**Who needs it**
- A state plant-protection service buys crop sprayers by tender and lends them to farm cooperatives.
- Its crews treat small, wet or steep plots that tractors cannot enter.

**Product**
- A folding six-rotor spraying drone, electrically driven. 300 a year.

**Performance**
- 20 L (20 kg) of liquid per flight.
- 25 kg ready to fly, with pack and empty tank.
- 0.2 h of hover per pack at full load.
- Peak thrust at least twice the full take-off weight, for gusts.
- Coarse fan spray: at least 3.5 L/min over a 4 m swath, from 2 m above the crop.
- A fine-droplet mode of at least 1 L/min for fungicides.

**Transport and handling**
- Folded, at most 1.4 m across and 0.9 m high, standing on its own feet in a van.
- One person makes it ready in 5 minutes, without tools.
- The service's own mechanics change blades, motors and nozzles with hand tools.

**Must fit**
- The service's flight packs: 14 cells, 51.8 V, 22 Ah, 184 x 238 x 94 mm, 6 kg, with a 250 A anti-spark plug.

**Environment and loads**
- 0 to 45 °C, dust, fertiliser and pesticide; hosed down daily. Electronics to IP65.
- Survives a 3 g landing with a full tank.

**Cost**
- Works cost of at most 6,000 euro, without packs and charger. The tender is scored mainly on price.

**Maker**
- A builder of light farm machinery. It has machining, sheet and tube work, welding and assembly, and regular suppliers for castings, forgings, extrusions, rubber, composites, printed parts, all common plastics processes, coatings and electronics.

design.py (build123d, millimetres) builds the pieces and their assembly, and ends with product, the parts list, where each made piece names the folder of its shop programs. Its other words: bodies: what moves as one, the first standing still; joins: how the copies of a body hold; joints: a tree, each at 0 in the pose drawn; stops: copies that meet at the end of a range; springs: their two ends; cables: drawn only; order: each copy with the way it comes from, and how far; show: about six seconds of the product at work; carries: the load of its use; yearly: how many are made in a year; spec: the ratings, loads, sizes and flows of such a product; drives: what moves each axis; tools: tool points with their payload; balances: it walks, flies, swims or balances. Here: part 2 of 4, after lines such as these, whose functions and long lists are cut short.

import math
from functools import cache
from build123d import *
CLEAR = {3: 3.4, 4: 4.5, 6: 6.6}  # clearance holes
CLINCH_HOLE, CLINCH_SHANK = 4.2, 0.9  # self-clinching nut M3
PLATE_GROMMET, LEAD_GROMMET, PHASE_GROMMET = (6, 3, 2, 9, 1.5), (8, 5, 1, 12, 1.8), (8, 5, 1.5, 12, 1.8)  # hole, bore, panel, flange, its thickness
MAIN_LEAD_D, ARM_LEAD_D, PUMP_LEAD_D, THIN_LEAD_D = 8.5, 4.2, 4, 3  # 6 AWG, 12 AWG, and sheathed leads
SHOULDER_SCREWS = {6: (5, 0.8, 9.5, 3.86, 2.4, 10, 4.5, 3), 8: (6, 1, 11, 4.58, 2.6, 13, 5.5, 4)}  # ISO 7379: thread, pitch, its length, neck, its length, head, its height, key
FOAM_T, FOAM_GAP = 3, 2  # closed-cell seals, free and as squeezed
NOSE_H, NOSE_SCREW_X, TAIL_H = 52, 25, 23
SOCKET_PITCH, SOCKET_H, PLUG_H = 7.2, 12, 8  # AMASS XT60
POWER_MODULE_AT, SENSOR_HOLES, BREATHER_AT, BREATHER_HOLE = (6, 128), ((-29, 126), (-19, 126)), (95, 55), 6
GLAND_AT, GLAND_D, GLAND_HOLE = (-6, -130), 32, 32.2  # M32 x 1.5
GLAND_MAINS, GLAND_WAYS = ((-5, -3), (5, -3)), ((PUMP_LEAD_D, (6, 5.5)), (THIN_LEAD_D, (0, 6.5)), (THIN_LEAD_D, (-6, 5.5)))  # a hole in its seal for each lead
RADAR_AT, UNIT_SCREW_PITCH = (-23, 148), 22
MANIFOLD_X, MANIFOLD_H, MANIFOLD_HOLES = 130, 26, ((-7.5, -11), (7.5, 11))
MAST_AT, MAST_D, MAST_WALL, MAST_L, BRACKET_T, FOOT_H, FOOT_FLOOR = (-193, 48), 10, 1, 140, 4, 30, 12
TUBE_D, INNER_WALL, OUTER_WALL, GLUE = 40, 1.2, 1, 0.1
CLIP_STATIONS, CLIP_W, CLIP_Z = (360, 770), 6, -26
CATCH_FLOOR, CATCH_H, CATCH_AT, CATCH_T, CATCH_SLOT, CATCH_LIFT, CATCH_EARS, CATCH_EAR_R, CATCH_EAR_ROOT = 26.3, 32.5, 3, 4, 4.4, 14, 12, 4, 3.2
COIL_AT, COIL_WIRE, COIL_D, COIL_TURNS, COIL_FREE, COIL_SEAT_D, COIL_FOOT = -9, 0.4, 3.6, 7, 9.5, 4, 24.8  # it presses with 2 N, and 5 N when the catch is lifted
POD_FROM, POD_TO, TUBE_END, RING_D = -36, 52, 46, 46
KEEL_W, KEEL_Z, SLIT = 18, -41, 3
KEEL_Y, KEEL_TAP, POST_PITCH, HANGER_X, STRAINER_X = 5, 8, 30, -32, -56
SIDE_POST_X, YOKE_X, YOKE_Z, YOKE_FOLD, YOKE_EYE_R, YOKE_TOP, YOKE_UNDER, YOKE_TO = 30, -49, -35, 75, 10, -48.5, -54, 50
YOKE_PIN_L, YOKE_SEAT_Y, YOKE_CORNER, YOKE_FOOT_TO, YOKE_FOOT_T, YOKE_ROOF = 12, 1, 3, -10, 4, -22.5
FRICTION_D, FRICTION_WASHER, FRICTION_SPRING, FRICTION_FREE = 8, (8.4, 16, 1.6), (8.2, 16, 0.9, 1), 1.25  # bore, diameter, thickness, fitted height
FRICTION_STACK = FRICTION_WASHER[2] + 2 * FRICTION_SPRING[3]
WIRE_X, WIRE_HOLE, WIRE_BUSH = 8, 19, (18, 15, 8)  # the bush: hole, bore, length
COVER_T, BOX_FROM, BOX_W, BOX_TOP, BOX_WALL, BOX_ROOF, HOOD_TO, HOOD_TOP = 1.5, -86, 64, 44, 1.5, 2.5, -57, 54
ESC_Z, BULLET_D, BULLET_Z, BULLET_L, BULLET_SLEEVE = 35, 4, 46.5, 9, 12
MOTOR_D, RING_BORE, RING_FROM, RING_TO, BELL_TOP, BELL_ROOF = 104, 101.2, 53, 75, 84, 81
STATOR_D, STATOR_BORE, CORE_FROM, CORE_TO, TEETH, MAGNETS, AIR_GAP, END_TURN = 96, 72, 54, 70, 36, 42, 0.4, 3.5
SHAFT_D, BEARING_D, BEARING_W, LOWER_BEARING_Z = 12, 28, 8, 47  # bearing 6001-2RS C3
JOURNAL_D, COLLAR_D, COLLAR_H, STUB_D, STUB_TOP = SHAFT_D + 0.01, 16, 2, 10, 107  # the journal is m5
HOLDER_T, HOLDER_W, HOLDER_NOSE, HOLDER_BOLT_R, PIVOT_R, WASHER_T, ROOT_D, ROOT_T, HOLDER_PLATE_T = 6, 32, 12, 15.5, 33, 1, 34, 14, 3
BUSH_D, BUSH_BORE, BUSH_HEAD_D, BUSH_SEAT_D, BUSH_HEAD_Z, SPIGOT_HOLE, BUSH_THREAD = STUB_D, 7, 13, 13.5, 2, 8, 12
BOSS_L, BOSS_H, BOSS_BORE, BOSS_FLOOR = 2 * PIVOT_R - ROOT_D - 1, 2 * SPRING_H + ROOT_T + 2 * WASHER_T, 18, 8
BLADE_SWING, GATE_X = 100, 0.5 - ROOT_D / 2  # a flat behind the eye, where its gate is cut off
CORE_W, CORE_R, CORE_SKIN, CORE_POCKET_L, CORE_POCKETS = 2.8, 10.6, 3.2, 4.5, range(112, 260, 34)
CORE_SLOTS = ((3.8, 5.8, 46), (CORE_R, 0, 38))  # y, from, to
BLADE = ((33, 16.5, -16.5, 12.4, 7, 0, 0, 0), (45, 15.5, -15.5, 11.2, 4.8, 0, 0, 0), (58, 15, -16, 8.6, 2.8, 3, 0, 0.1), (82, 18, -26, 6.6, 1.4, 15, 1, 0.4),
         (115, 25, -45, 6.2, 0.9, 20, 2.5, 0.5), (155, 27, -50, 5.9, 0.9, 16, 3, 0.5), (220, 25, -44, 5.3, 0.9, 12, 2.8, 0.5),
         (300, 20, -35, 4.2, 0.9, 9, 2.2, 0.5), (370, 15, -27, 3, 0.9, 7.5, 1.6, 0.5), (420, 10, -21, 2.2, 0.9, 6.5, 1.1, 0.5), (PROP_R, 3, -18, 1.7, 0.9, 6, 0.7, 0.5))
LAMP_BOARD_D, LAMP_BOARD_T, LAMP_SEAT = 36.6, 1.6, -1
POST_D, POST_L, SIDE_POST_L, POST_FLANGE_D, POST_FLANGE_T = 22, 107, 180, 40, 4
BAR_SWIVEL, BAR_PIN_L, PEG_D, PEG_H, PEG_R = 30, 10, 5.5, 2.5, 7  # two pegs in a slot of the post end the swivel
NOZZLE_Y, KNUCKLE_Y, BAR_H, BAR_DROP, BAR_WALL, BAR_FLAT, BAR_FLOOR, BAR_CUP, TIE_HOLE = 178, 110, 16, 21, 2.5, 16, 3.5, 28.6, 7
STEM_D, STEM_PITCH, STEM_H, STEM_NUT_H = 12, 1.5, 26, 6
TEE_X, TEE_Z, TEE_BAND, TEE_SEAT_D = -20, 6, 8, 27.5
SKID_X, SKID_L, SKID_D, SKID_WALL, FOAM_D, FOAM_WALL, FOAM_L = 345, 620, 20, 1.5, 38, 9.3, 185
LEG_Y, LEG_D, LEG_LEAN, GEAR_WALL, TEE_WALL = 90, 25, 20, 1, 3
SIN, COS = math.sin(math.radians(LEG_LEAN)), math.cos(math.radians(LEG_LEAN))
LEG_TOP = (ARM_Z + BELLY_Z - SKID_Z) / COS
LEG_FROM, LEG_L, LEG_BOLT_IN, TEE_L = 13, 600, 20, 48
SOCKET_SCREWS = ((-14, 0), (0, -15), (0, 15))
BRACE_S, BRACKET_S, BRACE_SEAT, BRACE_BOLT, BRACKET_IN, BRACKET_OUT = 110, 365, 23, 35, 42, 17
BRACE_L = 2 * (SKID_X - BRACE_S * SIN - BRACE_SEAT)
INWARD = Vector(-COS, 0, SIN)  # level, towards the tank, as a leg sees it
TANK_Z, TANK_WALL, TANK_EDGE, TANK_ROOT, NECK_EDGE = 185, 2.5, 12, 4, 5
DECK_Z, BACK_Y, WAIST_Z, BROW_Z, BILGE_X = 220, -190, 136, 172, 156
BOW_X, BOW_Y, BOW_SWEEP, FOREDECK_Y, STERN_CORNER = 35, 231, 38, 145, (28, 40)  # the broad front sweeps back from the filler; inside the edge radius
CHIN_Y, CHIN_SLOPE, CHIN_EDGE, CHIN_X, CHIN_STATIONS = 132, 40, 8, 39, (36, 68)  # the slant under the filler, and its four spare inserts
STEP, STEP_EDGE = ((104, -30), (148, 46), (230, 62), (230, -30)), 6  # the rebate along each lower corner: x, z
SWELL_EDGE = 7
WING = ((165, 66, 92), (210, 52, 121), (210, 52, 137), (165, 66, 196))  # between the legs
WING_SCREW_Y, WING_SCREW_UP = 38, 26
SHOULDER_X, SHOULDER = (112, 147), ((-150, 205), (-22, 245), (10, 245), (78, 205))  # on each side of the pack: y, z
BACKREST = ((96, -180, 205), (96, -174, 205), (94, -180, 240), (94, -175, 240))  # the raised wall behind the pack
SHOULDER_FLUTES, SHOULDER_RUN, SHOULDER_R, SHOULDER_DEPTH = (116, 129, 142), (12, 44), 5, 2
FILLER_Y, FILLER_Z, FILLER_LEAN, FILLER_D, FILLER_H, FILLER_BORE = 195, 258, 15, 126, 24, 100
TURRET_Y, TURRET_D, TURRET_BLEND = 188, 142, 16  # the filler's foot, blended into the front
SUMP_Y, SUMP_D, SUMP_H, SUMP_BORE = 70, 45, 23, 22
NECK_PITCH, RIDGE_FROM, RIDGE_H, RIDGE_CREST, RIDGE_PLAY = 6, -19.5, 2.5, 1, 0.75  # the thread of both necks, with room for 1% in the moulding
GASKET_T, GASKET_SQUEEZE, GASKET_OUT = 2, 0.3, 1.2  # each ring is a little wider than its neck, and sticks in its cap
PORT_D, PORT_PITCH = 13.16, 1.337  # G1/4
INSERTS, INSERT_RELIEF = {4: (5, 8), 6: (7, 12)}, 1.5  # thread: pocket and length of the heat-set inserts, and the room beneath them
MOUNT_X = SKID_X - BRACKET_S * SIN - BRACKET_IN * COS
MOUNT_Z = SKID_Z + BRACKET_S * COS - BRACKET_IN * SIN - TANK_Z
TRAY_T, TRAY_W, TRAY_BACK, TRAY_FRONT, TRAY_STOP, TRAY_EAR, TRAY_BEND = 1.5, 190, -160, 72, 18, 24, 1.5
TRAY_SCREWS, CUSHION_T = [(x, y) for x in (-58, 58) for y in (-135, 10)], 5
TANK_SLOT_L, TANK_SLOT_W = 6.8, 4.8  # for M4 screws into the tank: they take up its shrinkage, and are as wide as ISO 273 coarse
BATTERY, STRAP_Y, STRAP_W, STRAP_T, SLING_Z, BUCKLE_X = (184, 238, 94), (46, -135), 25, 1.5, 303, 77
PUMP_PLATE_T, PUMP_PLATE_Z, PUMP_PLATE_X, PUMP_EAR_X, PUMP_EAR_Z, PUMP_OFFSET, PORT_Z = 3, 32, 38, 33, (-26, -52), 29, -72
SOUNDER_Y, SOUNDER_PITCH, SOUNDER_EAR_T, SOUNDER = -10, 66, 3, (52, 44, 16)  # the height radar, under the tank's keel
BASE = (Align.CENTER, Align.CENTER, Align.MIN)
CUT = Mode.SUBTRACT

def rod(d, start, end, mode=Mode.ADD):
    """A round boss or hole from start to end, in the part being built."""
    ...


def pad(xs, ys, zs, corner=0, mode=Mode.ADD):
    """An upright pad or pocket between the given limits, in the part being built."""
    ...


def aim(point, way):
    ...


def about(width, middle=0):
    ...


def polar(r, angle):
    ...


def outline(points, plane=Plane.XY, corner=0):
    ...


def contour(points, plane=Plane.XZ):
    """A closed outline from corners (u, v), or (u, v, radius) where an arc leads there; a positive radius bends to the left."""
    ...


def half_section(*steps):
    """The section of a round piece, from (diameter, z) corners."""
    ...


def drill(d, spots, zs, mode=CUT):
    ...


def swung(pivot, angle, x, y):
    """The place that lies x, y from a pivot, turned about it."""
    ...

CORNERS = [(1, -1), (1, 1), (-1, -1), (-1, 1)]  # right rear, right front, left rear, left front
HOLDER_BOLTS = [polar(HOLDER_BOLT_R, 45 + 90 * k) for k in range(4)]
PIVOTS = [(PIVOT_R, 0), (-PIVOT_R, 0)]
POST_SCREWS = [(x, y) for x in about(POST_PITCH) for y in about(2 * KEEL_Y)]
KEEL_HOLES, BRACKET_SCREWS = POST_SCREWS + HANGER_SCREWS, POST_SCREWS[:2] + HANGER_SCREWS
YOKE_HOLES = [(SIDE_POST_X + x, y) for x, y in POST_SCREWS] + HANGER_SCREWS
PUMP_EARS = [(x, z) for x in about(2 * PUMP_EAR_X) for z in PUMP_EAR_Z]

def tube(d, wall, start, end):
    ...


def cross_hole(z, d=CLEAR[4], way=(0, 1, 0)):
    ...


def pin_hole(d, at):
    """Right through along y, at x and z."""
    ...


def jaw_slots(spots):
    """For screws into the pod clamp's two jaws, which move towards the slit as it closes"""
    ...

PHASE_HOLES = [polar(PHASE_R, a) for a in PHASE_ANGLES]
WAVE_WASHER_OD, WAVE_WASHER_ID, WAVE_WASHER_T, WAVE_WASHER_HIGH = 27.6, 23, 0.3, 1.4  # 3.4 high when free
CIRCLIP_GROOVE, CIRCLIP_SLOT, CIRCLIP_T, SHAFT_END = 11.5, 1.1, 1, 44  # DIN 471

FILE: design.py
def holder_plan():
    nose = PIVOT_R + HOLDER_NOSE
    with BuildSketch() as plan:
        Polygon(*[(sx * x, sy * y) for sx, sy, order in ((1, 1, 1), (-1, 1, -1), (-1, -1, 1), (1, -1, -1)) for x, y in ((nose, HOLDER_NOSE), (BOSS_L / 2 + 2, HOLDER_W / 2))[::order]], align=None)
        fillet(plan.vertices(), 10)
    return plan.sketch


def make_blade_holder():
    """The boss spaces the top plate and stops the blades."""
    with BuildPart() as holder:
        extrude(holder_plan(), HOLDER_T)
        pad(about(BOSS_L), about(HOLDER_W), (HOLDER_T, HOLDER_T + BOSS_H), 5.5)
        drill(STUB_D, [(0, 0)], (0, HOLDER_T + BOSS_H))
        drill(CLEAR[4], HOLDER_BOLTS, (0, HOLDER_T + BOSS_H))
        drill(BOSS_BORE, [(0, 0)], (BOSS_FLOOR, HOLDER_T + BOSS_H))
        drill(BUSH_D, PIVOTS, (0, HOLDER_T))
        drill(BUSH_SEAT_D, PIVOTS, (0, BUSH_HEAD_Z))
    return holder.part


def make_holder_plate():
    with BuildPart() as plate:
        extrude(holder_plan(), HOLDER_PLATE_T)
        drill(STUB_D + 0.5, [(0, 0)], (0, HOLDER_PLATE_T))
        drill(CLEAR[4], HOLDER_BOLTS, (0, HOLDER_PLATE_T))
        drill(SPIGOT_HOLE, PIVOTS, (0, HOLDER_PLATE_T))
    return plate.part


BUSH_SHOULDER, BUSH_FOOT = HOLDER_T + BOSS_H, 0.5
BUSH_TOP = BUSH_SHOULDER + HOLDER_PLATE_T - 0.2
BUSH_OUTSIDE = ((SPIGOT_HOLE - 0.65, BUSH_TOP), (SPIGOT_HOLE - 0.05, BUSH_TOP - 0.3), (SPIGOT_HOLE - 0.05, BUSH_SHOULDER), (BUSH_D - 0.05, BUSH_SHOULDER), (BUSH_D - 0.05, HOLDER_T + 0.5),
                (BUSH_D + 0.02, HOLDER_T), (BUSH_D + 0.02, BUSH_HEAD_Z), (BUSH_HEAD_D, BUSH_HEAD_Z), (BUSH_HEAD_D, BUSH_FOOT))


def make_blade_bush():
    """The blade's pivot, in double shear: pressed into the holder from beneath and spigoted into the plate, which the screw holds on its shoulder"""
    with BuildPart() as bush:
        revolve(half_section(*BUSH_OUTSIDE, (BUSH_BORE, BUSH_FOOT), (BUSH_BORE, BUSH_TOP - BUSH_THREAD), (6, BUSH_TOP - BUSH_THREAD), (6, BUSH_TOP)))  # M6
    return bush.part


def aerofoil(row, face):
    """Points from the leading to the trailing edge: face 1 on top, -1 beneath, 0 on the camber line."""
    radius, lead, trail, thick, land, pitch, camber, nose = row
    points = []
    for k in range(9):
        turn = math.pi * k / 8
        share = 0.4 * (1 - math.cos(turn)) + 0.2 * k / 8
        y = lead + (trail - lead) * share
        depth = land + (thick - land) * math.sin(turn) * (1 + nose * math.cos(turn)) / math.sqrt(1 + 0.85 * nose**2)
        points.append(Vector(radius - PIVOT_R, y, y * math.tan(math.radians(pitch)) + 4 * camber * share * (1 - share) + face * depth / 2))
    return points


def blade_section(row):
    top, under = aerofoil(row, 1), aerofoil(row, -1)[::-1]
    steps = list(range(len(top)))
    return Face(Wire([Edge.make_spline(top, parameters=steps), Edge.make_line(top[-1], under[0]), Edge.make_spline(under, parameters=steps), Edge.make_line(under[-1], top[0])]))


@cache
def blade_skin():
    with BuildPart() as skin:
        loft([blade_section(row) for row in BLADE])
    return skin.part


def blade_rooms():
    """Narrow slots along the pull keep the root's walls even; they open upward, so that the face which thrust stretches and the springs press is unbroken"""
    top, floor = ROOT_T / 2, CORE_SKIN - ROOT_T / 2
    with BuildPart() as rooms:
        with BuildSketch(Plane.XY.offset(top)):
            for y, start, end in CORE_SLOTS:
                with Locations(*[((start + end) / 2, side * y) for side in (-1, 1)]):
                    SlotOverall(end - start, CORE_W)
        extrude(amount=floor - top, taper=1)
        add(Pos(0, 0, CORE_SKIN) * blade_skin(), mode=Mode.INTERSECT)
        with BuildSketch(Plane.XY.offset(top)):  # behind the bore, the ribs between these pockets pass its load on to the rim
            with Locations(*[Rot(0, 0, angle) * Pos(CORE_R, 0) for angle in CORE_POCKETS]):
                SlotOverall(CORE_POCKET_L, CORE_W, rotation=90)
        extrude(amount=floor - top, taper=1)
    return rooms.part


@cache
def make_ccw_blade():
    with BuildPart() as blade:
        add(blade_skin())
        revolve(half_section((0, -ROOT_T / 2), (ROOT_D - 0.4, -ROOT_T / 2), (ROOT_D, -0.3), (ROOT_D, 0.3), (ROOT_D - 0.4, ROOT_T / 2), (0, ROOT_T / 2)))
        drill(BUSH_D + 0.2, [(0, 0)], about(ROOT_T))
        pad((-ROOT_D, GATE_X), about(ROOT_D), about(ROOT_T), mode=CUT)
        add(blade_rooms(), mode=CUT)
    return blade.part


def make_cw_blade():
    with BuildPart() as blade:
        add(mirror(make_ccw_blade(), Plane.XZ, mode=Mode.PRIVATE))
    return blade.part


def lens_rooms():
    """The hollows under the dome and under the window."""
    with BuildPart() as rooms:
        with BuildSketch(Plane.XZ):
            with BuildLine():
                Polyline((0, 19.7), (0, -4), (18.55, -4), (18.45, LAMP_SEAT), (17.9, LAMP_SEAT), (17.7, 10))
                ThreePointArc((17.7, 10), (10.5, 17.3), (0, 19.7))
            make_face()
        revolve()
        with BuildSketch():
            with Locations((31, 0)):
                RectangleRounded(17.6, 15.6, 3)
        extrude(amount=6.8, taper=3)
    return rooms.part


def make_lamp_lens():
    """z runs outward; the small window beneath lights the ground."""
    with BuildPart() as lens:
        with BuildSketch(Plane.XZ):
            with BuildLine():
                Polyline((20.2, 10), (20.5, 2.5), (RING_D / 2 - 0.1, 2.5), (RING_D / 2, 0), (19.95, 0), (19.85, -4), (0, -4), (0, 22))
                ThreePointArc((0, 22), (12, 19.1), (20.2, 10))
            make_face()
        revolve()
        with BuildSketch():
            with Locations((30.5, 0)):
                RectangleRounded(23, 20, 5)
        extrude(amount=9, taper=3)
        add(lens_rooms(), mode=CUT)
    return lens.part


def make_lamp_board():
    with BuildPart() as board:
        Cylinder(LAMP_BOARD_D / 2, LAMP_BOARD_T, align=BASE)
    return board.part


POST_BORE, POST_FLOOR = 19, 18
POST_SLOT_W, POST_SLOT_DEPTH = PEG_D + 2 * PEG_R * math.sin(math.radians(BAR_SWIVEL)), BAR_PIN_L - FRICTION_STACK - BAR_FLOOR


def post_outside(length):
    return (POST_D - 1, -length), (POST_D, 0.5 - length), (POST_D, -POST_FLANGE_T), (POST_FLANGE_D, -POST_FLANGE_T)


def post_body(length):
    """The bar's shoulder screw seats on the floor of the slot."""
    with BuildPart() as post:
        revolve(half_section(*post_outside(length), (POST_FLANGE_D, 0), (POST_BORE, 0), (POST_BORE, POST_FLOOR - length), (6, POST_FLOOR - length), (6, -length)))  # M6 beneath
        pad(about(2 * POST_D), about(POST_SLOT_W), (-length, POST_SLOT_DEPTH - length), mode=CUT)
    return post.part


def make_drop_post():
    with BuildPart() as post:
        add(post_body(POST_L))
        extrude(jaw_slots(POST_SCREWS), -POST_FLANGE_T, mode=CUT)
    return post.part


def make_side_post():
    with BuildPart() as post:
        add(post_body(SIDE_POST_L))
        drill(CLEAR[3], POST_SCREWS, (-POST_FLANGE_T, 0))
    return post.part


YOKE_PIN, YOKE_BACK, YOKE_NECK = (YOKE_X, YOKE_Z), YOKE_X - YOKE_EYE_R, YOKE_X + YOKE_EYE_R
YOKE_EYE_Y, YOKE_STEP_X, HEAD_SEAT_D = YOKE_SEAT_Y - FRICTION_WASHER[2], YOKE_NECK + YOKE_CORNER + 0.2, 6


def yoke_side():
    return contour([(YOKE_BACK, YOKE_UNDER), (YOKE_TO, YOKE_UNDER), (YOKE_TO, YOKE_TOP), (YOKE_NECK + YOKE_CORNER, YOKE_TOP), (YOKE_NECK, YOKE_TOP + YOKE_CORNER, -YOKE_CORNER),
                    (YOKE_NECK, YOKE_Z), (YOKE_X, YOKE_Z + YOKE_EYE_R, YOKE_EYE_R), (YOKE_BACK, YOKE_Z, YOKE_EYE_R)])


def make_yoke():
    with BuildPart() as yoke:
        extrude(yoke_side(), KEEL_W / 2, both=True)
        pad((YOKE_BACK, 0), (YOKE_EYE_Y, KEEL_W), (YOKE_TOP, 0), mode=CUT)
        pin_hole(FRICTION_D + 0.03, YOKE_PIN)
        drill(3, YOKE_HOLES, (YOKE_UNDER, YOKE_TOP))  # M3
    return yoke.part


def yoke_bracket_side():
    """The yoke lies against its foot at work, and against its tail when folded."""
    def folded(up, back):
        return swung(YOKE_PIN, -YOKE_FOLD, -up, -back)

    tail = folded(YOKE_EYE_R, 18)
    return contour([(YOKE_X + 3, YOKE_TOP), (YOKE_FOOT_TO, YOKE_TOP), (YOKE_FOOT_TO, KEEL_Z), (YOKE_NECK + YOKE_CORNER, KEEL_Z), (YOKE_NECK, KEEL_Z + YOKE_CORNER, -YOKE_CORNER),
                    (YOKE_NECK, YOKE_ROOF - YOKE_CORNER), (YOKE_NECK - YOKE_CORNER, YOKE_ROOF, YOKE_CORNER), (tail[0], YOKE_ROOF), tail, folded(YOKE_EYE_R, 9 + YOKE_CORNER),
                    (*folded(YOKE_EYE_R - YOKE_CORNER, 9), -YOKE_CORNER), folded(-6, 9)])


def make_yoke_bracket():
    with BuildPart() as bracket:
        extrude(yoke_bracket_side(), KEEL_W / 2, both=True)
        pad((2 * YOKE_X, YOKE_STEP_X), (-KEEL_W, YOKE_SEAT_Y), (YOKE_TOP, 0), mode=CUT)
        pin_hole(6, YOKE_PIN)  # M6
        extrude(jaw_slots(BRACKET_SCREWS), YOKE_TOP, mode=CUT)
        with BuildSketch(Plane.XY.offset(YOKE_TOP)):
            with Locations(*[(x, 0) for x, _ in BRACKET_SCREWS[::2]]):
                SlotCenterToCenter(2 * KEEL_Y, HEAD_SEAT_D, rotation=90)
        extrude(amount=KEEL_Z - YOKE_FOOT_T - YOKE_TOP, mode=CUT)
    return bracket.part


def bar_line(drop):
    """The spray bar's top, seen along the arm, lowered by drop."""
    knee, end = NOZZLE_Y - 12, NOZZLE_Y + 60
    return [(y, z - drop) for y, z in ((-end, -BAR_DROP), (-knee, -BAR_DROP), (-BAR_FLAT, 0), (BAR_FLAT, 0), (knee, -BAR_DROP), (end, -BAR_DROP))]


def bar_band(upper, lower):
    with BuildPart() as band:
        extrude(outline(bar_line(upper) + bar_line(lower)[::-1], Plane.YZ), 60, both=True)
    return band.part


BAR_LOW = -BAR_DROP - BAR_H - 1


def bar_rooms():
    """The hollows on the spray bar's underside."""
    with BuildPart() as room:
        for start, end in ((10.5, KNUCKLE_Y - 8), (KNUCKLE_Y + 8, NOZZLE_Y - 6.2)):
            with BuildSketch(Plane.XY.offset(BAR_LOW)):
                with Locations((0, (start + end) / 2), (0, -(start + end) / 2)):
                    RectangleRounded(20 - 2 * BAR_WALL, end - start, 1.2)
            extrude(amount=-BAR_LOW, taper=1.5)
        for y, d in ((0, 27), *[(y, 21.5) for y in about(2 * KNUCKLE_Y)], *[(y, 17) for y in about(2 * NOZZLE_Y)]):  # the walls round cup, knuckles and seats
            with Locations((0, y, BAR_LOW)):
                Cone(d / 2, d / 2 + 0.4, -BAR_LOW, align=BASE, mode=CUT)
        with Locations(*[(0, y, BAR_LOW) for y in about(2 * KNUCKLE_Y)]):
            Cone(9, 8, -BAR_LOW, align=BASE)
        add(bar_band(BAR_WALL, BAR_H + 1), mode=Mode.INTERSECT)
        with Locations(*[(0, y, BAR_LOW + 1) for y in about(2 * NOZZLE_Y)]):
            Cone(STEM_D / 2 + 0.3, STEM_D / 2 + 0.1, BAR_H, align=BASE)
        revolve(half_section((0, -BAR_H), (23, -BAR_H), (22.2, -BAR_FLOOR), (FRICTION_D + 0.3, -BAR_FLOOR), (FRICTION_D + 0.2, 0), (0, 0)))
    return room.part


def make_spray_bar():
    """A channel, open beneath, with a cup for the post, two knuckles and a seat for each nozzle."""
    seat, rim = about(TEE_BAND, TEE_Z)
    with BuildPart() as bar:
        with BuildSketch(Plane.XY.offset(BAR_LOW)):
            SlotCenterToCenter(2 * NOZZLE_Y, 20, rotation=90)
        extrude(amount=1 - BAR_LOW, taper=1.5)
        with Locations(*[(0, y, BAR_LOW) for y in about(2 * KNUCKLE_Y)]):
            Cone(12, 11, -BAR_LOW, align=BASE)
        add(bar_band(0, BAR_H), mode=Mode.INTERSECT)
        revolve(half_section((0, -BAR_H), (BAR_CUP, -BAR_H), (TEE_SEAT_D, seat), (TEE_SEAT_D - 0.15, rim), (POST_D + 0.5, rim), (POST_D + 0.25, 0), (0, 0)))
        with PolarLocations(PEG_R, 2):
            Cone(PEG_D / 2, PEG_D / 2 - 0.1, PEG_H, align=BASE)
        add(bar_rooms(), mode=CUT)
        drill(TIE_HOLE, [(0, y) for y in about(2 * KNUCKLE_Y)], (BAR_LOW, 0))
    return bar.part


# ---------------------------------------------------------------- Landing gear: z runs up the leg, x outward
LEG_BOLTS = (LEG_FROM + LEG_BOLT_IN, LEG_FROM + LEG_L - LEG_BOLT_IN)
LEG_BORE, SKID_BORE, LEG_RING, SKID_RING = LEG_D + 0.1, SKID_D + 0.1, LEG_D + 2 * TEE_WALL, SKID_D + 2 * TEE_WALL
NUT_SEAT_D, LEG_SPAN, SKID_SPAN = 9.5, LEG_RING - 2, SKID_RING - 2  # between the seats of a cross bolt's head and nut


def nut_seats(z, span, way):
    """A cross hole with a flat at each end, in the tee being built."""
    cross_hole(z, way=way)
    with Locations(*[aim(Vector(0, 0, z) + side * span / 2, side) for side in (Vector(way), -Vector(way))]):
        Cone(NUT_SEAT_D / 2, NUT_SEAT_D / 2 + 0.3, 3, align=BASE, mode=CUT)


def make_front_leg():
    with BuildPart() as leg:
        tube(LEG_D, GEAR_WALL, LEG_FROM, LEG_FROM + LEG_L)
        cross_hole(LEG_BOLTS[0], way=(1, 0, 0))
        cross_hole(LEG_BOLTS[1])
        cross_hole(BRACKET_S, CLEAR[6], (1, 0, 0))
    return leg.part


def make_rear_leg():
    with BuildPart() as leg:
        add(make_front_leg())
        cross_hole(BRACE_S)
    return leg.part


def make_skid():
    with BuildPart() as skid:
        tube(SKID_D, SKID_WALL, *about(SKID_L))
        for z in about(2 * LEG_Y):
            cross_hole(z, way=(1, 0, 0))
    return skid.part


def make_skid_sleeve():
    with BuildPart() as sleeve:
        tube(FOAM_D, FOAM_WALL, 0, FOAM_L)
    return sleeve.part

BRACE_HOLE = BRACE_L / 2 + BRACE_SEAT - BRACE_BOLT


def make_cross_brace():
    with BuildPart() as brace:
        tube(SKID_D, GEAR_WALL, *about(BRACE_L))
        for z in about(2 * BRACE_HOLE):
            cross_hole(z)
    return brace.part


SOCKET_SEAT, SOCKET_MOUTH, SOCKET_FLANGE_D, SOCKET_NECK, SOCKET_TOP, SOCKET_TAP = LEG_FROM + LEG_L - LEG_TOP, -54, 46, -16, 9, 10
SOCKET_OUTSIDE = ((LEG_SPAN - 1, SOCKET_MOUTH), (LEG_SPAN, SOCKET_MOUTH + 0.5), (LEG_SPAN, SOCKET_NECK - 5), (SOCKET_FLANGE_D, SOCKET_NECK), (SOCKET_FLANGE_D, SOCKET_TOP))
SOCKET_INSIDE = ((LEG_BORE + 1, SOCKET_MOUTH), (LEG_BORE, SOCKET_MOUTH + 0.5), (LEG_BORE, SOCKET_SEAT))
UPRIGHT = Rot(0, LEG_LEAN, 0)  # the floor's axes, as a leg sees them


def make_leg_socket():
    """Its slanted top seats under the bottom plate."""
    with BuildPart() as socket:
        revolve(half_section(*SOCKET_OUTSIDE, (0, SOCKET_TOP), (0, SOCKET_SEAT), *SOCKET_INSIDE[::-1]))
        split(bisect_by=Plane(UPRIGHT), keep=Keep.BOTTOM)
        with Locations(UPRIGHT):
            drill(4, SOCKET_SCREWS, (-SOCKET_TAP, 0))  # M4
        cross_hole(LEG_BOLTS[1] - LEG_TOP)
    return socket.part


SKID_TEE_W, BRACE_TEE_H, BRACKET_H, SPIGOT_D = 46, 44, 36, SKID_D - 2 * GEAR_WALL - 0.2
TEE_CORE = ((0, 4), (17.5, 4), (LEG_D - 1.5, LEG_FROM), (LEG_BORE, LEG_FROM), (LEG_BORE, TEE_L), (0, TEE_L))


def make_skid_tee():
    with BuildPart() as tee:
        revolve(half_section((0, 3), (24, 3), (LEG_RING, LEG_FROM + 2), (LEG_RING, TEE_L), (0, TEE_L)))
        rod(SKID_RING, (0, -SKID_TEE_W / 2, 0), (0, SKID_TEE_W / 2, 0))
        rod(SKID_BORE, (0, -SKID_TEE_W / 2, 0), (0, SKID_TEE_W / 2, 0), CUT)
        revolve(half_section(*TEE_CORE), mode=CUT)
        nut_seats(0, SKID_SPAN, (1, 0, 0))
        nut_seats(LEG_BOLTS[0], LEG_SPAN, (1, 0, 0))
    return tee.part


def spigot_rooms(side):
    """Pockets that leave the brace's spigot a web and a boss for its bolt"""
    with BuildPart() as rooms:
        with BuildSketch(Plane((0, side * 1.5, 0), x_dir=INWARD, z_dir=(0, side, 0))):
            for start, end in ((BRACE_SEAT + 1, BRACE_BOLT - 4.7), (BRACE_BOLT + 4.7, TEE_L - 3)):
                with Locations(((start + end) / 2, 0)):
                    Rectangle(end - start, SKID_D + 2)
            with Locations((BRACE_BOLT, 9.7), (BRACE_BOLT, -9.7)):
                Rectangle(12, 10)
        extrude(amount=SKID_D / 2, taper=-1)
    return rooms.part


def make_brace_tee():
    """The brace slides over its spigot, up to the collar."""
    with BuildPart() as tee:
        rod(SPIGOT_D, INWARD * BRACE_SEAT, INWARD * (TEE_L - 1))
        with Locations(aim(INWARD * (TEE_L - 1), INWARD)):
            Cone(SPIGOT_D / 2, 2, 1.5, align=BASE)
        for side in (-1, 1):
            add(spigot_rooms(side), mode=CUT)
        rod(SKID_D, INWARD * (BRACE_SEAT - 2), INWARD * BRACE_SEAT)
        with BuildSketch(Plane((0, 0, 0), x_dir=INWARD, z_dir=(0, 1, 0))):
            Rectangle(BRACE_SEAT - 1, SPIGOT_D, align=(Align.MIN, Align.CENTER))
        extrude(amount=1.5, both=True)
        Cylinder(LEG_RING / 2, BRACE_TEE_H)
        Cylinder(LEG_BORE / 2, BRACE_TEE_H, mode=CUT)
        nut_seats(0, LEG_SPAN, (0, 1, 0))
        with Locations(*[aim(INWARD * BRACE_BOLT, (0, side, 0)) for side in (-1, 1)]):
            Cone(CLEAR[4] / 2, CLEAR[4] / 2 + 0.15, SKID_D / 2, align=BASE, mode=CUT)
    return tee.part


def make_tank_bracket():
    with BuildPart() as bracket:
        Cylinder(LEG_RING / 2, BRACKET_H)
        rod(13, (-BRACKET_IN, 0, 0), (BRACKET_OUT, 0, 0))
        Cylinder(LEG_BORE / 2, BRACKET_H, mode=CUT)
        rod(CLEAR[6], (-BRACKET_IN, 0, 0), (BRACKET_OUT, 0, 0), CUT)
    return bracket.part


# ---------------------------------------------------------------- Tank
FILLER = Pos(0, FILLER_Y, FILLER_Z) * Rot(-FILLER_LEAN, 0, 0)  # the neck's top face
SUMP = Pos(0, SUMP_Y, -SUMP_H) * Rot(180, 0, 0)
CHIN = Pos(0, CHIN_Y, 0) * Rot(CHIN_SLOPE, 0, 0)  # y runs up the slant, and the tank lies above it


def on_slope(start, end, along, out):
    """So far along the line from start to end, and so far to its right; and the way to its right."""
    way = (Vector(end) - Vector(start)).normalized()
    right = Vector(way.Y, -way.X)
    return tuple(Vector(start) + way * along + right * out)[:2], tuple(right)[:2]


def on_wing(side, y):
    (x, z), (out, up) = on_slope(WING[2][::2], WING[3][::2], WING_SCREW_UP, SWELL_EDGE)
    return aim((side * x, y, z), (side * out, 0, up))


SIDE_INSERTS = [aim((sx * MOUNT_X, sy * LEG_Y, MOUNT_Z), (sx * COS, 0, SIN)) for sx, sy in CORNERS]
WING_INSERTS = [on_wing(sx, sy * WING_SCREW_Y) for sx, sy in CORNERS]
SMALL_INSERTS = [Pos(x, y, DECK_Z) for x, y in TRAY_SCREWS] + [aim((x, BACK_Y, PUMP_PLATE_Z), (0, -1, 0)) for x in about(2 * PUMP_PLATE_X)]
SMALL_INSERTS += [aim((x, SOUNDER_Y, 0), (0, 0, -1)) for x in about(SOUNDER_PITCH)] + [CHIN * aim((x, y, 0), (0, 0, -1)) for x in about(2 * CHIN_X) for y in CHIN_STATIONS] + WING_INSERTS
TANK_INSERTS = [(6, place) for place in SIDE_INSERTS] + [(4, place) for place in SMALL_INSERTS]


def neck_thread(neck, start, turns, play=0, mode=Mode.ADD, angle=0):
    """A right-hand ridge with 30 degree flanks, from angle upward, in the part being built; with play it is the cap's groove."""
    crest, half = neck / 2 + RIDGE_H + play, (RIDGE_CREST + play) / 2
    root, foot = neck / 2 - 0.2, half + (RIDGE_H + play + 0.2) * math.tan(math.radians(30))
    with BuildLine(mode=Mode.PRIVATE) as path:
        Helix(NECK_PITCH, NECK_PITCH, neck / 2)
    turn = sweep(outline([(root, -foot), (crest, -half), (crest, half), (root, foot)], Plane.XZ), path.line, is_frenet=True, mode=Mode.PRIVATE)
    for k in range(turns):
        add(Pos(0, 0, start + k * NECK_PITCH) * Rot(0, 0, angle) * turn, mode=mode)


def flank_x(z):
    """The upper sides lean like the legs, and seat their brackets; inside the edge radius."""
    return MOUNT_X - ((z - MOUNT_Z) * SIN + TANK_EDGE) / COS


def faceted(corners, edge):
    """The solid that lies within edge of the corners' hull."""
    with BuildPart() as solid:
        ConvexPolyhedron(corners, align=None)
        offset(amount=edge, kind=Kind.ARC)
    return solid.part


def tank_corners():
    back, sweep, corners = BACK_Y + TANK_EDGE, math.tan(math.radians(BOW_SWEEP)), []
    for z, bow in ((TANK_EDGE, BOW_Y), (WAIST_Z, BOW_Y), (BROW_Z, BOW_Y), (DECK_Z - TANK_EDGE, FOREDECK_Y)):
        x = flank_x(z) if z >= WAIST_Z else BILGE_X
        half = [(x - STERN_CORNER[0], back), (x, back + STERN_CORNER[1]), (x, bow - sweep * (x - BOW_X)), (BOW_X, bow)]
        corners += [(side * a, b, z) for a, b in half for side in (-1, 1)]
    return corners


SWELLINGS = [[(sx * x, sy * y, z) for x, y, z in WING for sy in (-1, 1)] for sx in (-1, 1)]
SWELLINGS += [[(sx * x, y, z) for x in SHOULDER_X for y, z in SHOULDER] for sx in (-1, 1)] + [[(sx * x, y, z) for x, y, z in BACKREST for sx in (-1, 1)]]


def tank_hull(wall):
    """The faceted body, with the filler's foot blended into its front, the slant beneath that, and the stepped lower corners."""
    with BuildPart() as turret:
        with Locations((0, TURRET_Y, TANK_EDGE)):
            Cylinder(TURRET_D / 2 - wall, 2 * FILLER_Z, rotation=(0, 0, 90), align=BASE)
        split(bisect_by=Plane(FILLER).offset(-FILLER_H - wall), keep=Keep.BOTTOM)
        fillet(turret.edges().filter_by(GeomType.ELLIPSE), NECK_EDGE - wall)
        split(bisect_by=Plane(CHIN).offset(wall))
    with BuildSketch(Plane.XZ) as steps:
        add(outline(STEP, corner=STEP_EDGE))
        if wall:
            offset(amount=wall)
        mirror(about=Plane.YZ)
    with BuildPart() as hull:
        add(faceted(tank_corners(), TANK_EDGE - wall))
        split(bisect_by=Plane(CHIN).offset(wall))
        add(turret.part)
        fillet(hull.edges(Select.NEW), TURRET_BLEND + wall)
        fillet(hull.faces().filter_by(Plane(CHIN)).sort_by(SortBy.AREA)[-1].edges(), CHIN_EDGE - wall)
        extrude(steps.sketch, 2 * BOW_Y, both=True, mode=CUT)
        fillet(hull.edges(Select.NEW), STEP_EDGE - wall)
    return hull.part


def shoulder_flute(wall):
    """Along z, with round ends."""
    with BuildPart() as flute:
        with BuildSketch(Plane.XZ):
            SlotCenterToCenter(SHOULDER_RUN[1] - SHOULDER_RUN[0], 2 * (SHOULDER_R + wall), rotation=90)
            split(bisect_by=Plane.YZ)
        revolve()
    return flute.part


@cache
def tank_body(wall=0):
    """The solid inside the tank's skin, or inside a face that lies wall deeper."""
    (y, z), (fall, run) = on_slope(*SHOULDER[2:], sum(SHOULDER_RUN) / 2, SHOULDER_DEPTH - SWELL_EDGE - SHOULDER_R)
    with BuildPart() as body:
        add(tank_hull(wall))
        for corners in SWELLINGS:
            add(faceted(corners, SWELL_EDGE - wall))
            fillet(body.edges(Select.NEW), TANK_ROOT + wall)
        for place, d, height in ((FILLER, FILLER_D, FILLER_H), (SUMP, SUMP_D, SUMP_H)):
            with Locations(place):
                drill(d - 2 * wall, [(0, 0)], (-height - 6, -wall), Mode.ADD)
            fillet(body.edges(Select.NEW), 1 + wall)
            fillet(body.faces().sort_by_distance(place.position)[0].edges(), NECK_EDGE - wall)
        with Locations(*[aim((side * x, y, z), (0, run, -fall)) for x in SHOULDER_FLUTES for side in (-1, 1)]):
            add(shoulder_flute(wall), mode=CUT)
        for thread, place in TANK_INSERTS:  # the wall forms over each insert's pocket as a closed boss, so that no fixing pierces it
            d, length = INSERTS[thread][0], INSERTS[thread][1] + INSERT_RELIEF
            skin = [(d + 2.3 * wall, 1), (d + 2 * wall, -length), (d + 1.4 * wall, -length - 0.7 * wall)] if wall else [(d, 1)]
            boss = half_section((0, 1), *skin, (d, -length - wall), (0, -length - wall))
            revolve(place * boss, Axis(place), mode=CUT)
        if not wall:
            for place, d in ((FILLER, FILLER_D), (SUMP, SUMP_D)):
                with Locations(place):
                    neck_thread(d, RIDGE_FROM, 2)
    return body.part


TANK_HOLES = [(FILLER_BORE, FILLER), (SUMP_BORE, SUMP)]


def make_tank():
    with BuildPart() as tank:
        add(tank_body())
        add(tank_body(TANK_WALL), mode=CUT)
        for d, place in TANK_HOLES:
            with Locations(place):
                Cylinder(d / 2, 4 * TANK_WALL, mode=CUT)
    return tank.part


SEAL_Z, SUMP_SEAL_Z = FOAM_GAP, GASKET_T - GASKET_SQUEEZE  # the seats of the filler's foam ring and of the sump's silicone one
CAP_SKIRT, CAP_RELIEF, CAP_DISH, CAP_VENT, CAP_RIB_R, CAP_RIB_D = -17, (-6.5, -1), 1, 2.5, 67.6, 3.8
CAP_TOP = ((CAP_VENT, CAP_DISH), (CAP_VENT, CAP_DISH - 2.5), (90, CAP_DISH - 2.5), (96, SEAL_Z))
GROOVE_FROM, GROOVE_TURNS = RIDGE_FROM + RIDGE_PLAY - NECK_PITCH / 2, 3  # half a turn before the ridge; the gasket lifts the cap against the ridge's underside


def cap_bore(neck, seat=SEAL_Z):
    """From the seat outward: the gasket's recess, the thread's relief and its core."""
    recess, relief, core = neck + GASKET_OUT / 2, neck + 2 * (RIDGE_H + RIDGE_PLAY) + 0.4, neck + 2 * RIDGE_PLAY
    return (recess, seat), (recess, CAP_RELIEF[1]), (relief, CAP_RELIEF[1]), (relief, CAP_RELIEF[0]), (core, CAP_RELIEF[0]), (core, CAP_SKIRT)


def make_filler_cap():
    """A bought tank lid; z = 0 is the neck's top face. The dished top has a vent."""
    with BuildPart() as cap:
        revolve(half_section(*CAP_TOP, *cap_bore(FILLER_D), (136.8, CAP_SKIRT), (136, SEAL_Z + 2.8), (94, SEAL_Z + 2.8), (87.6, CAP_DISH)))
        fillet(cap.edges().group_by(Axis.Z)[-1], 3)
        with Locations((0, 0, CAP_SKIRT)):
            with PolarLocations(CAP_RIB_R, 24):
                Cone(CAP_RIB_D / 2, 1.2, 16, align=BASE)  # grip ribs
        neck_thread(FILLER_D, GROOVE_FROM, GROOVE_TURNS, RIDGE_PLAY, CUT, 180)
    return cap.part


SUMP_CAP_D, SUMP_CAP_TOP, GRIP_D, GRIP_R, GRIP_FROM, GRIPS = 60, SUMP_SEAL_Z + 9, 8, 32, CAP_SKIRT + 5, 12
SUMP_CAP_CROWN = ((24, SUMP_CAP_TOP), (24, SUMP_SEAL_Z + 4), (SUMP_CAP_D - 2, SUMP_SEAL_Z + 4), (SUMP_CAP_D, SUMP_SEAL_Z + 3))
GRIP_FLUTES = [polar(GRIP_R, 360 / GRIPS * k) for k in range(GRIPS)]


def make_sump_cap():
    """A bought outlet cap, with a G1/4 port for the elbow"""
    with BuildPart() as cap:
        revolve(half_section((PORT_D, SUMP_SEAL_Z), *cap_bore(SUMP_D, SUMP_SEAL_Z), (SUMP_CAP_D, CAP_SKIRT), *SUMP_CAP_CROWN[::-1], (PORT_D, SUMP_CAP_TOP)))
        drill(GRIP_D, GRIP_FLUTES, (GRIP_FROM, SUMP_CAP_TOP))
        neck_thread(SUMP_D, GROOVE_FROM, GROOVE_TURNS, RIDGE_PLAY, CUT, 180)
    return cap.part


def make_filler_gasket():
    with BuildPart() as gasket:
        tube(FILLER_D + GASKET_OUT, 10, 0, FOAM_T)
    return gasket.part


def make_sump_gasket():
    with BuildPart() as gasket:
        tube(SUMP_D + GASKET_OUT, 12, 0, GASKET_T)
    return gasket.part


TRAY_WINDOW, TRAY_WINDOWS, EAR_W, EAR_SLOT_Z = (96, 92), (-100, 6), 40, 14


def tray_slots():
    """They point to the middle of the deck's four inserts, so that the tray stays centred however far the tank shrinks"""
    middle = sum(y for _, y in TRAY_SCREWS) / len(TRAY_SCREWS)
    with BuildSketch() as slots:
        for x, y in TRAY_SCREWS:
            with Locations((x, y)):
                SlotOverall(TANK_SLOT_L, TANK_SLOT_W, rotation=math.degrees(math.atan2(y - middle, x)))
    return slots.sketch


def make_battery_tray():
    """A floor with a low stop in front and two ears for the straps on each side."""
    outer, half = TRAY_BEND + TRAY_T, TRAY_W / 2
    with BuildPart() as tray:
        pad(about(TRAY_W - 8), (TRAY_BACK, TRAY_FRONT - TRAY_BEND), (0, TRAY_T))
        for plane, width, height in ((Plane((0, TRAY_FRONT - TRAY_BEND, 0), x_dir=(0, 1, 0), z_dir=(1, 0, 0)), TRAY_W - 8, TRAY_STOP),
                                     *[(Plane((side * (half + TRAY_T - outer), y, 0), x_dir=(side, 0, 0), z_dir=(0, -side, 0)), EAR_W, TRAY_EAR) for side in (-1, 1) for y in STRAP_Y]):
            with BuildSketch(plane):
                with BuildLine():
                    FilletPolyline((-10, 0), (outer, 0), (outer, height), radius=outer)
                    FilletPolyline((-10, TRAY_T), (TRAY_BEND, TRAY_T), (TRAY_BEND, height), radius=TRAY_BEND)
                    Line((-10, 0), (-10, TRAY_T))
                    Line((outer, height), (TRAY_BEND, height))
                make_face()
            extrude(amount=width / 2, both=True)
        for y in TRAY_WINDOWS:
            pad(about(TRAY_WINDOW[0]), about(TRAY_WINDOW[1], y), (0, TRAY_T), 10, CUT)
        for y in STRAP_Y:
            pad(about(TRAY_W + 10), about(STRAP_W + 2, y), about(4, EAR_SLOT_Z), mode=CUT)
        extrude(tray_slots(), TRAY_T, mode=CUT)
    return tray.part


def make_battery_pad():
    """Stuck on the tray, it keeps the pack off the screws' heads."""
    with BuildPart() as cushion:
        pad(about(TRAY_W - 20), (TRAY_BACK + 3, TRAY_FRONT - 8), (0, CUSHION_T), 5)
        drill(10, TRAY_SCREWS, (0, CUSHION_T))
    return cushion.part


def pair_slots(pitch):
    """For two of the tank's inserts, along the line that joins them"""
    with BuildSketch() as slots:
        with Locations(*[(x, 0) for x in about(pitch)]):
            SlotOverall(TANK_SLOT_L, TANK_SLOT_W)
    return slots.sketch


def make_pump_plate():
    with BuildPart() as plate:
        extrude(outline([(-50, 8), (-39, -60), (39, -60), (50, 8)], corner=5), PUMP_PLATE_T, dir=(0, 0, 1))
        extrude(pair_slots(2 * PUMP_PLATE_X), PUMP_PLATE_T, mode=CUT)
        drill(3, PUMP_EARS, (0, PUMP_PLATE_T))  # M3
    return plate.part


# ---------------------------------------------------------------- Bought units


def make_screw(standard, d, length):
    across, high, key = {"ISO4762": {3: (5.5, 3, 2.5), 4: (7, 4, 3), 6: (10, 6, 5)}, "ISO7380": {3: (5.7, 1.65, 2), 4: (7.6, 2.2, 2.5), 6: (10.5, 3.3, 4)}}[standard][d]
    crown = ((across, 0.9 * high), (0.9 * across, high)) if standard == "ISO4762" else ((across, 0.15 * high), (0.9 * across, 0.4 * high), (0.5 * across, high))
    with BuildPart() as screw:
        revolve(half_section((0, -length), (0.8 * d, -length), (d, 0.1 * d - length), (d, 0), (across, 0), *crown, (0, high)))
        with BuildSketch(Plane.XY.offset(high)):
            RegularPolygon(key / 2, 6, major_radius=False)
        extrude(amount=-0.55 * high, mode=CUT)
    return screw.part


def make_shoulder_screw(d, length):
    """z = 0 is the end of the shoulder."""
    bolt, pitch, reach, neck, neck_l, head, high, key = SHOULDER_SCREWS[d]
    with BuildPart() as screw:
        revolve(half_section((0, -reach), (bolt - pitch, -reach), (bolt, pitch / 2 - reach), (bolt, -neck_l), (neck, pitch - neck_l), (neck, 0), (d - 0.02, 0), (d - 0.02, length), (head, length),
                             (head, length + high - 0.5), (head - 1, length + high), (0, length + high)))
        with BuildSketch(Plane.XY.offset(length + high)):
            RegularPolygon(key / 2, 6, major_radius=False)
        extrude(amount=-0.55 * high, mode=CUT)
    return screw.part


def make_lock_nut(d=4):
    flats, hexagon, high = {4: (7, 3.2, 5), 5: (8, 4.7, 6.2)}[d]
    with BuildPart() as nut:
        with BuildSketch():
            RegularPolygon(flats / 2, 6, major_radius=False)
        extrude(amount=hexagon)
        revolve(half_section((0, hexagon), (flats - 0.4, hexagon), (flats - 1.4, high), (0, high)))
        drill(d, [(0, 0)], (0, high))
    return nut.part


def make_ring(bore, d, height):
    with BuildPart() as ring:
        tube(d, (d - bore) / 2, 0, height)
    return ring.part


BEARING_SPLIT, BEAD_D = 17.1, 1.2


def make_bearing_ring(outer):
    with BuildPart() as ring:
        add(make_ring(BEARING_SPLIT + 0.1, BEARING_D, BEARING_W) if outer else make_ring(SHAFT_D, BEARING_SPLIT, BEARING_W))
        with Locations((0, 0, BEARING_W / 2)):
            Torus(BEARING_SPLIT / 2, BEAD_D / 2 - 0.02 * outer, mode=Mode.ADD if outer else CUT)
    return ring.part


def make_disc_spring(bore, d, thick, high):
    """As fitted, with its inner edge on z = 0."""
    land = 0.8 * thick
    with BuildPart() as disc:
        revolve(half_section((bore, 0), (bore + land, 0), (d, thick - high), (d, -high), (d - land, -high), (bore, -thick)))
    return disc.part


def make_catch_spring():
    """As fitted."""
    rise = CATCH_H - COIL_FOOT - COIL_WIRE
    with BuildPart() as spring:
        with BuildLine() as path:
            Helix(rise / COIL_TURNS, rise, (COIL_D - COIL_WIRE) / 2, center=(0, 0, COIL_WIRE / 2))
        with BuildSketch(Plane(path.line @ 0, z_dir=path.line % 0)):
            Circle(COIL_WIRE / 2)
        sweep(is_frenet=True)
    return spring.part


def make_wave_washer():
    """Three waves, at its working height."""
    wave = (WAVE_WASHER_HIGH - WAVE_WASHER_T) / 2
    rims = [Edge.make_spline([(*polar(d / 2, a), wave + wave * math.cos(math.radians(3 * a))) for a in range(0, 360, 10)], periodic=True) for d in (WAVE_WASHER_ID, WAVE_WASHER_OD)]
    with BuildPart() as washer:
        extrude(Face.make_surface_from_curves(*rims), WAVE_WASHER_T, dir=(0, 0, 1))
    return washer.part


def make_pin(d, length):
    with BuildPart() as pin:
        Cylinder(d / 2, length, align=BASE)
        chamfer(pin.edges().filter_by(GeomType.CIRCLE), d / 10)
    return pin.part


def make_circlip():
    inner = CIRCLIP_GROOVE / 2
    with BuildPart() as ring:
        with BuildSketch():
            with Locations((0, 0.35)):
                Circle(inner + 1.45)
            with Locations((0, -0.6 * inner)):
                Rectangle(10, 9, align=(Align.CENTER, Align.MAX))
            Circle(inner + 3.3, mode=Mode.INTERSECT)
            Circle(inner, mode=CUT)
            Rectangle(3.3, 12, align=(Align.CENTER, Align.MAX), mode=CUT)
            with Locations((-3.35, -6.5), (3.35, -6.5)):
                Circle(0.85, mode=CUT)
        extrude(amount=CIRCLIP_T)
    return ring.part


HEXAGON_STANDOFF_M = 3  # thread, major diameter
HEXAGON_STANDOFF_L = 8  # length
HEXAGON_STANDOFF_AF = 5.5  # width across flats
HEXAGON_STANDOFF_DEPTH = 4.0  # thread depth from each end; half of L where it runs right through


def make_hexagon_standoff_standoff():
    up = (Align.CENTER, Align.CENTER, Align.MIN)
    with BuildPart() as standoff:
        Cylinder(0.59 * HEXAGON_STANDOFF_AF, HEXAGON_STANDOFF_L, align=up)
        chamfer(standoff.edges().filter_by(GeomType.CIRCLE), 0.08 * HEXAGON_STANDOFF_AF)  # turned ends, which cut the hexagon's corners
        with BuildSketch():
            RegularPolygon(HEXAGON_STANDOFF_AF / 2, 6, major_radius=False, rotation=30)
        extrude(amount=HEXAGON_STANDOFF_L, mode=Mode.INTERSECT)
        with Locations((0, 0, 0), (0, 0, HEXAGON_STANDOFF_L - HEXAGON_STANDOFF_DEPTH)):
            Cylinder(HEXAGON_STANDOFF_M / 2, HEXAGON_STANDOFF_DEPTH, align=up, mode=Mode.SUBTRACT)  # threads, at their major diameter
    return standoff.part


def make_grommet(hole, bore, panel, flange, thick):
    with BuildPart() as grommet:
        with Locations((0, 0, 0), (0, 0, -panel - thick)):
            Cylinder(flange / 2, thick, align=BASE)
        fillet(grommet.edges().filter_by(GeomType.CIRCLE), 0.4 * thick)
        drill(hole, [(0, 0)], (-panel, 0), Mode.ADD)
        drill(bore, [(0, 0)], (-panel - thick, thick))
    return grommet.part


def make_wire_bush():
    """It snaps into the pod's cover, and lines the way on through clamp and tube; z = 0 is the cover's inner face"""
    hole, bore, length = WIRE_BUSH
    with BuildPart() as bush:
        revolve(half_section((bore + 1, 1.2), (hole + 3, 1.2), (hole + 3, 0), (hole - 0.1, 0), (hole - 0.1, -COVER_T), (hole + 0.7, -COVER_T), (hole - 0.4, -COVER_T - 2.5),
                             (hole - 0.4, -length), (bore + 1, -length), (bore, 1 - length), (bore, 0.2)))
        with Locations((0, 0, -length)):
            with PolarLocations(hole / 2, 4, start_angle=45):
                Box(6, 1, length, align=BASE, mode=CUT)  # the slits let its barb spring
    return bush.part


def make_hose_clip():
    """A band round the arm's tube, which lies along z, with an eye for the hose beneath."""
    with BuildPart() as clip:
        with BuildSketch():
            Circle(TUBE_D / 2 + 1.5)
            with Locations((-CLIP_Z, 0)):
                Circle(4.6)
                Circle(3.1, mode=CUT)
            Circle(TUBE_D / 2, mode=CUT)
        extrude(amount=CLIP_W / 2, both=True)
    return clip.part


def make_breather():
    """A membrane stuck over its hole: it keeps water out of the hub, and lets the barometer feel the air"""
    with BuildPart() as patch:
        Cylinder(BREATHER_HOLE / 2 + 4, 0.5, align=BASE)
    return patch.part


def make_clinch_nut():
    with BuildPart() as nut:
        revolve(half_section((3, -CLINCH_SHANK), (CLINCH_HOLE, -CLINCH_SHANK), (CLINCH_HOLE, 0), (6.3, 0), (6.3, 1.5), (3, 1.5)))
    return nut.part


GLAND_H, GLAND_THREAD, GLAND_NUT_H, GLAND_SEAL_Z = 35, -9, 7, 20


def make_cable_gland():
    """z = 0 is the plate's outer face; the dome nut closes the seal on each lead."""
    with BuildPart() as gland:
        revolve(half_section((0, GLAND_THREAD), (GLAND_D - 1.4, GLAND_THREAD), (GLAND_D, GLAND_THREAD + 0.7), (GLAND_D, 0), (35.8, 0), (35.8, 1), (34.6, 1), (34.6, 26), (31, 32.5), (23.4, GLAND_H), (0, GLAND_H)))
        for start, end in ((1, 8.4), (9.4, 22.4)):
            with BuildSketch(Plane.XY.offset(start)):
                RegularPolygon(18, 6, major_radius=False)
            extrude(amount=end - start)
        drill(24, [(0, 0)], (GLAND_THREAD, GLAND_SEAL_Z))
        for d, (x, y) in (*[(MAIN_LEAD_D, spot) for spot in GLAND_MAINS], *GLAND_WAYS):
            drill(d, [(-x, y)], (GLAND_SEAL_Z, GLAND_H))
    return gland.part


def make_gland_nut():
    with BuildPart() as nut:
        with BuildSketch():
            RegularPolygon(20.5, 6, major_radius=False)
            Circle(GLAND_D / 2, mode=CUT)
        extrude(amount=GLAND_NUT_H)
    return nut.part


def make_insert(thread):
    d, length = INSERTS[thread]
    with BuildPart() as insert:
        tube(d, (d - thread) / 2, -length, 0)
    return insert.part


YOKE_D, TOOTH_W, SHOE_D = 77, 3.6, 93


def make_stator_core():
    with BuildPart() as core:
        with BuildSketch(Plane.XY.offset(CORE_FROM)):
            Circle(STATOR_D / 2)
            Circle(SHOE_D / 2, mode=CUT)
            with PolarLocations(STATOR_D / 2, TEETH, start_angle=180 / TEETH):
                Rectangle(6, 2, mode=CUT)
            Circle(YOKE_D / 2)
            with PolarLocations((YOKE_D + SHOE_D) / 4, TEETH):
                Rectangle((SHOE_D - YOKE_D) / 2 + 1, TOOTH_W)
            Circle(STATOR_BORE / 2, mode=CUT)
        extrude(amount=CORE_TO - CORE_FROM)
    return core.part


def make_stator_winding():
    stack = CORE_TO - CORE_FROM
    with BuildPart() as coil:
        with BuildSketch(Plane.YZ.offset(YOKE_D / 2 + 0.5)):
            with Locations((0, CORE_FROM + stack / 2)):
                RectangleRounded(7.2, stack + 2 * END_TURN, 3)
                Rectangle(TOOTH_W, stack, mode=CUT)
        extrude(amount=7)
    with BuildPart() as winding:
        with PolarLocations(0, TEETH):
            add(coil.part)
    return winding.part


def make_magnet_ring():
    with BuildPart() as ring:
        with BuildSketch(Plane.XY.offset(CORE_FROM)):
            Circle(RING_BORE / 2)
            Circle(STATOR_D / 2 + AIR_GAP, mode=CUT)
            with PolarLocations(RING_BORE / 2, MAGNETS):
                Rectangle(8, 1.4, mode=CUT)
        extrude(amount=CORE_TO - CORE_FROM)
        revolve(half_section((RING_BORE, RING_FROM), (MOTOR_D, RING_FROM), (MOTOR_D, RING_TO), (RING_BORE, RING_TO)))
    return ring.part


def make_speed_controller():
    """The transistors lie against the housing's roof, and a socket for each phase stands up through it"""
    top = ESC_Z + 1.6
    with BuildPart() as esc:
        pad((-80, 46), about(40), (ESC_Z, top), 3)
        with Locations((-8, 0, top)):
            with GridLocations(14, 8, 6, 2):
                Box(10, 7, BOX_TOP - BOX_ROOF - top, align=BASE)
        for x in (-76, -66):
            rod(9.6, (x, -14, top + 4.6), (x, 14, top + 4.6))  # bus capacitors
        for x in (-50, -28):
            pad(about(10, x), about(10), (ESC_Z - 1.4, ESC_Z))  # processor and gate driver
        drill(PHASE_GROMMET[1], PHASE_HOLES, (top, BULLET_Z), Mode.ADD)
        drill(BULLET_D, PHASE_HOLES, (BULLET_Z - BULLET_L, BULLET_Z))
    return esc.part


def make_phase_plug():
    """A sprung bullet and its insulating sleeve; z = 0 is the socket's mouth"""
    with BuildPart() as plug:
        revolve(half_section((0, 0.5 - BULLET_L), (BULLET_D - 1, 0.5 - BULLET_L), (BULLET_D + 0.02, 1.5 - BULLET_L), (BULLET_D + 0.02, 0), (7, 0), (7, BULLET_SLEEVE), (0, BULLET_SLEEVE)))
    return plug.part


def make_arm_socket():
    """AMASS XT60, upright on the board"""
    with BuildPart() as socket:
        extrude(outline([(-4, -8), (4, -8), (4, 5), (1.5, 8), (-1.5, 8), (-4, 5)]), SOCKET_H, dir=(0, 0, 1))
        pad(about(6), about(12.4, -0.6), (SOCKET_H - 7, SOCKET_H), mode=CUT)
    return socket.part


def make_arm_plug():
    with BuildPart() as plug:
        pad(about(6.02), about(12.42, -0.6), (-7, 0))
        extrude(outline([(-4, -8), (4, -8), (4, 5), (1.5, 8), (-1.5, 8), (-4, 5)]), PLUG_H, dir=(0, 0, 1))
    return plug.part


def make_module(size):
    """A cased electronic unit with a row of sockets at each end"""
    with BuildPart() as case:
        pad(about(size[0]), about(size[1]), (0, size[2]), 3)
        chamfer(case.faces().sort_by(Axis.Z)[-1].edges(), 1)
        for y in about(size[1]):
            pad(about(size[0] - 12), about(5, y), about(6, size[2] / 2), mode=CUT)
    return case.part


def make_antenna():
    with BuildPart() as puck:
        with BuildSketch(Plane.XZ):
            with BuildLine():
                Polyline((0, 20), (0, 0), (MAST_D / 2 + 0.05, 0), (MAST_D / 2 + 0.05, -6), (8, -6), (10, 2), (30, 4))
                ThreePointArc((30, 4), (34, 9), (30, 14))
                ThreePointArc((30, 14), (15, 18.6), (0, 20))
            make_face()
        revolve()
    return puck.part


NOSE_DEPTH, NOSE_LAMP_X = 26, 35


def make_nose_unit():
    """Two lamps and a camera; z points forward."""
    with BuildPart() as unit:
        extrude(outline([(-41, 0), (41, 0), (52, 14), (49, NOSE_DEPTH), (-49, NOSE_DEPTH), (-52, 14)], Plane.XZ, 2), 16, both=True)
        for x in (-NOSE_LAMP_X, 0, NOSE_LAMP_X):
            rod(24 if x else 20, (x, 0, NOSE_DEPTH), (x, 0, NOSE_DEPTH + 3))
            rod(18 if x else 12, (x, 0, NOSE_DEPTH), (x, 0, NOSE_DEPTH + 3), CUT)
        drill(3, [(x, 0) for x in about(2 * NOSE_SCREW_X)], (0, 8))
    return unit.part


def make_nose_lamp():
    with BuildPart() as lamp:
        revolve(half_section((0, 0), (18, 0), (18, 3), (12, 5.5), (0, 6.5)))
    return lamp.part


def make_status_lamp():
    with BuildPart() as lamp:
        pad(about(22), about(22), (0, 7), 4)
        revolve(half_section((0, 7), (9, 7), (7, 9), (0, 9.6)))
    return lamp.part

def make_radar():
    """It looks ahead for obstacles."""
    with BuildPart() as radar:
        pad(about(38), about(26), (-40, 0), 4)
        pad(about(26), about(2, 13), (-30, -18), mode=CUT)
        drill(3, [(x, 0) for x in about(UNIT_SCREW_PITCH)], (-7, 0))
    return radar.part


def make_height_radar():
    """Its face looks down, from two ears at z = 0"""
    width, length, height = SOUNDER
    with BuildPart() as radar:
        pad(about(width), about(length), (-height, 0), 4)
        pad(about(SOUNDER_PITCH + 12), about(14), (-SOUNDER_EAR_T, 0), 5)
        pad(about(width - 10), about(length - 10), (-height, 1 - height), 2, CUT)
        extrude(pair_slots(SOUNDER_PITCH), -SOUNDER_EAR_T, mode=CUT)
    return radar.part


def port(hose, start, end):
    """A push-in port whose mouth is at end."""
    way = (Vector(end) - Vector(start)).normalized()
    rod(hose + 6, start, Vector(end) - way * 2.5)
    rod(hose + 4, start, end)


def passage(hose, start, end):
    rod(hose, start, end, CUT)


MANIFOLD_Z, MANIFOLD_PORT = -19, 26


def make_manifold():
    middle = Vector(0, 0, MANIFOLD_Z)
    runs = [(6, middle, middle + Vector(x, y) * MANIFOLD_PORT) for x, y in ((1, 0), (0, 1), (0, -1))] + [(8, middle + Vector(0, 0, 4), middle + Vector(0, 0, -22))]
    with BuildPart() as manifold:
        pad(about(24), about(32), (-MANIFOLD_H, 0), 3)
        for shape in (port, passage):
            for run in runs:
                shape(*run)
        drill(CLEAR[3], MANIFOLD_HOLES, (-MANIFOLD_H, 0))
    return manifold.part


TEE_PORT = 17


def make_clip_tee(carrier, hose, ways):
    """A push-in tee with a band for the tube that carries it, which lies along z."""
    out = TEE_X
    mouths = [Vector(out, 0, 0) + Vector(way) * TEE_PORT for way in ways]
    with BuildPart() as tee:
        drill(carrier + 3, [(0, 0)], about(TEE_BAND), Mode.ADD)
        pad((out, 0), about(6), about(TEE_BAND))
        for shape in (port, passage):
            for mouth in mouths:
                shape(hose, (out, 0, 0), mouth)
        drill(carrier, [(0, 0)], about(TEE_BAND))
    return tee.part


STRAINER_Z, STRAINER_PORT, HANGER_T = -68, 16, 3
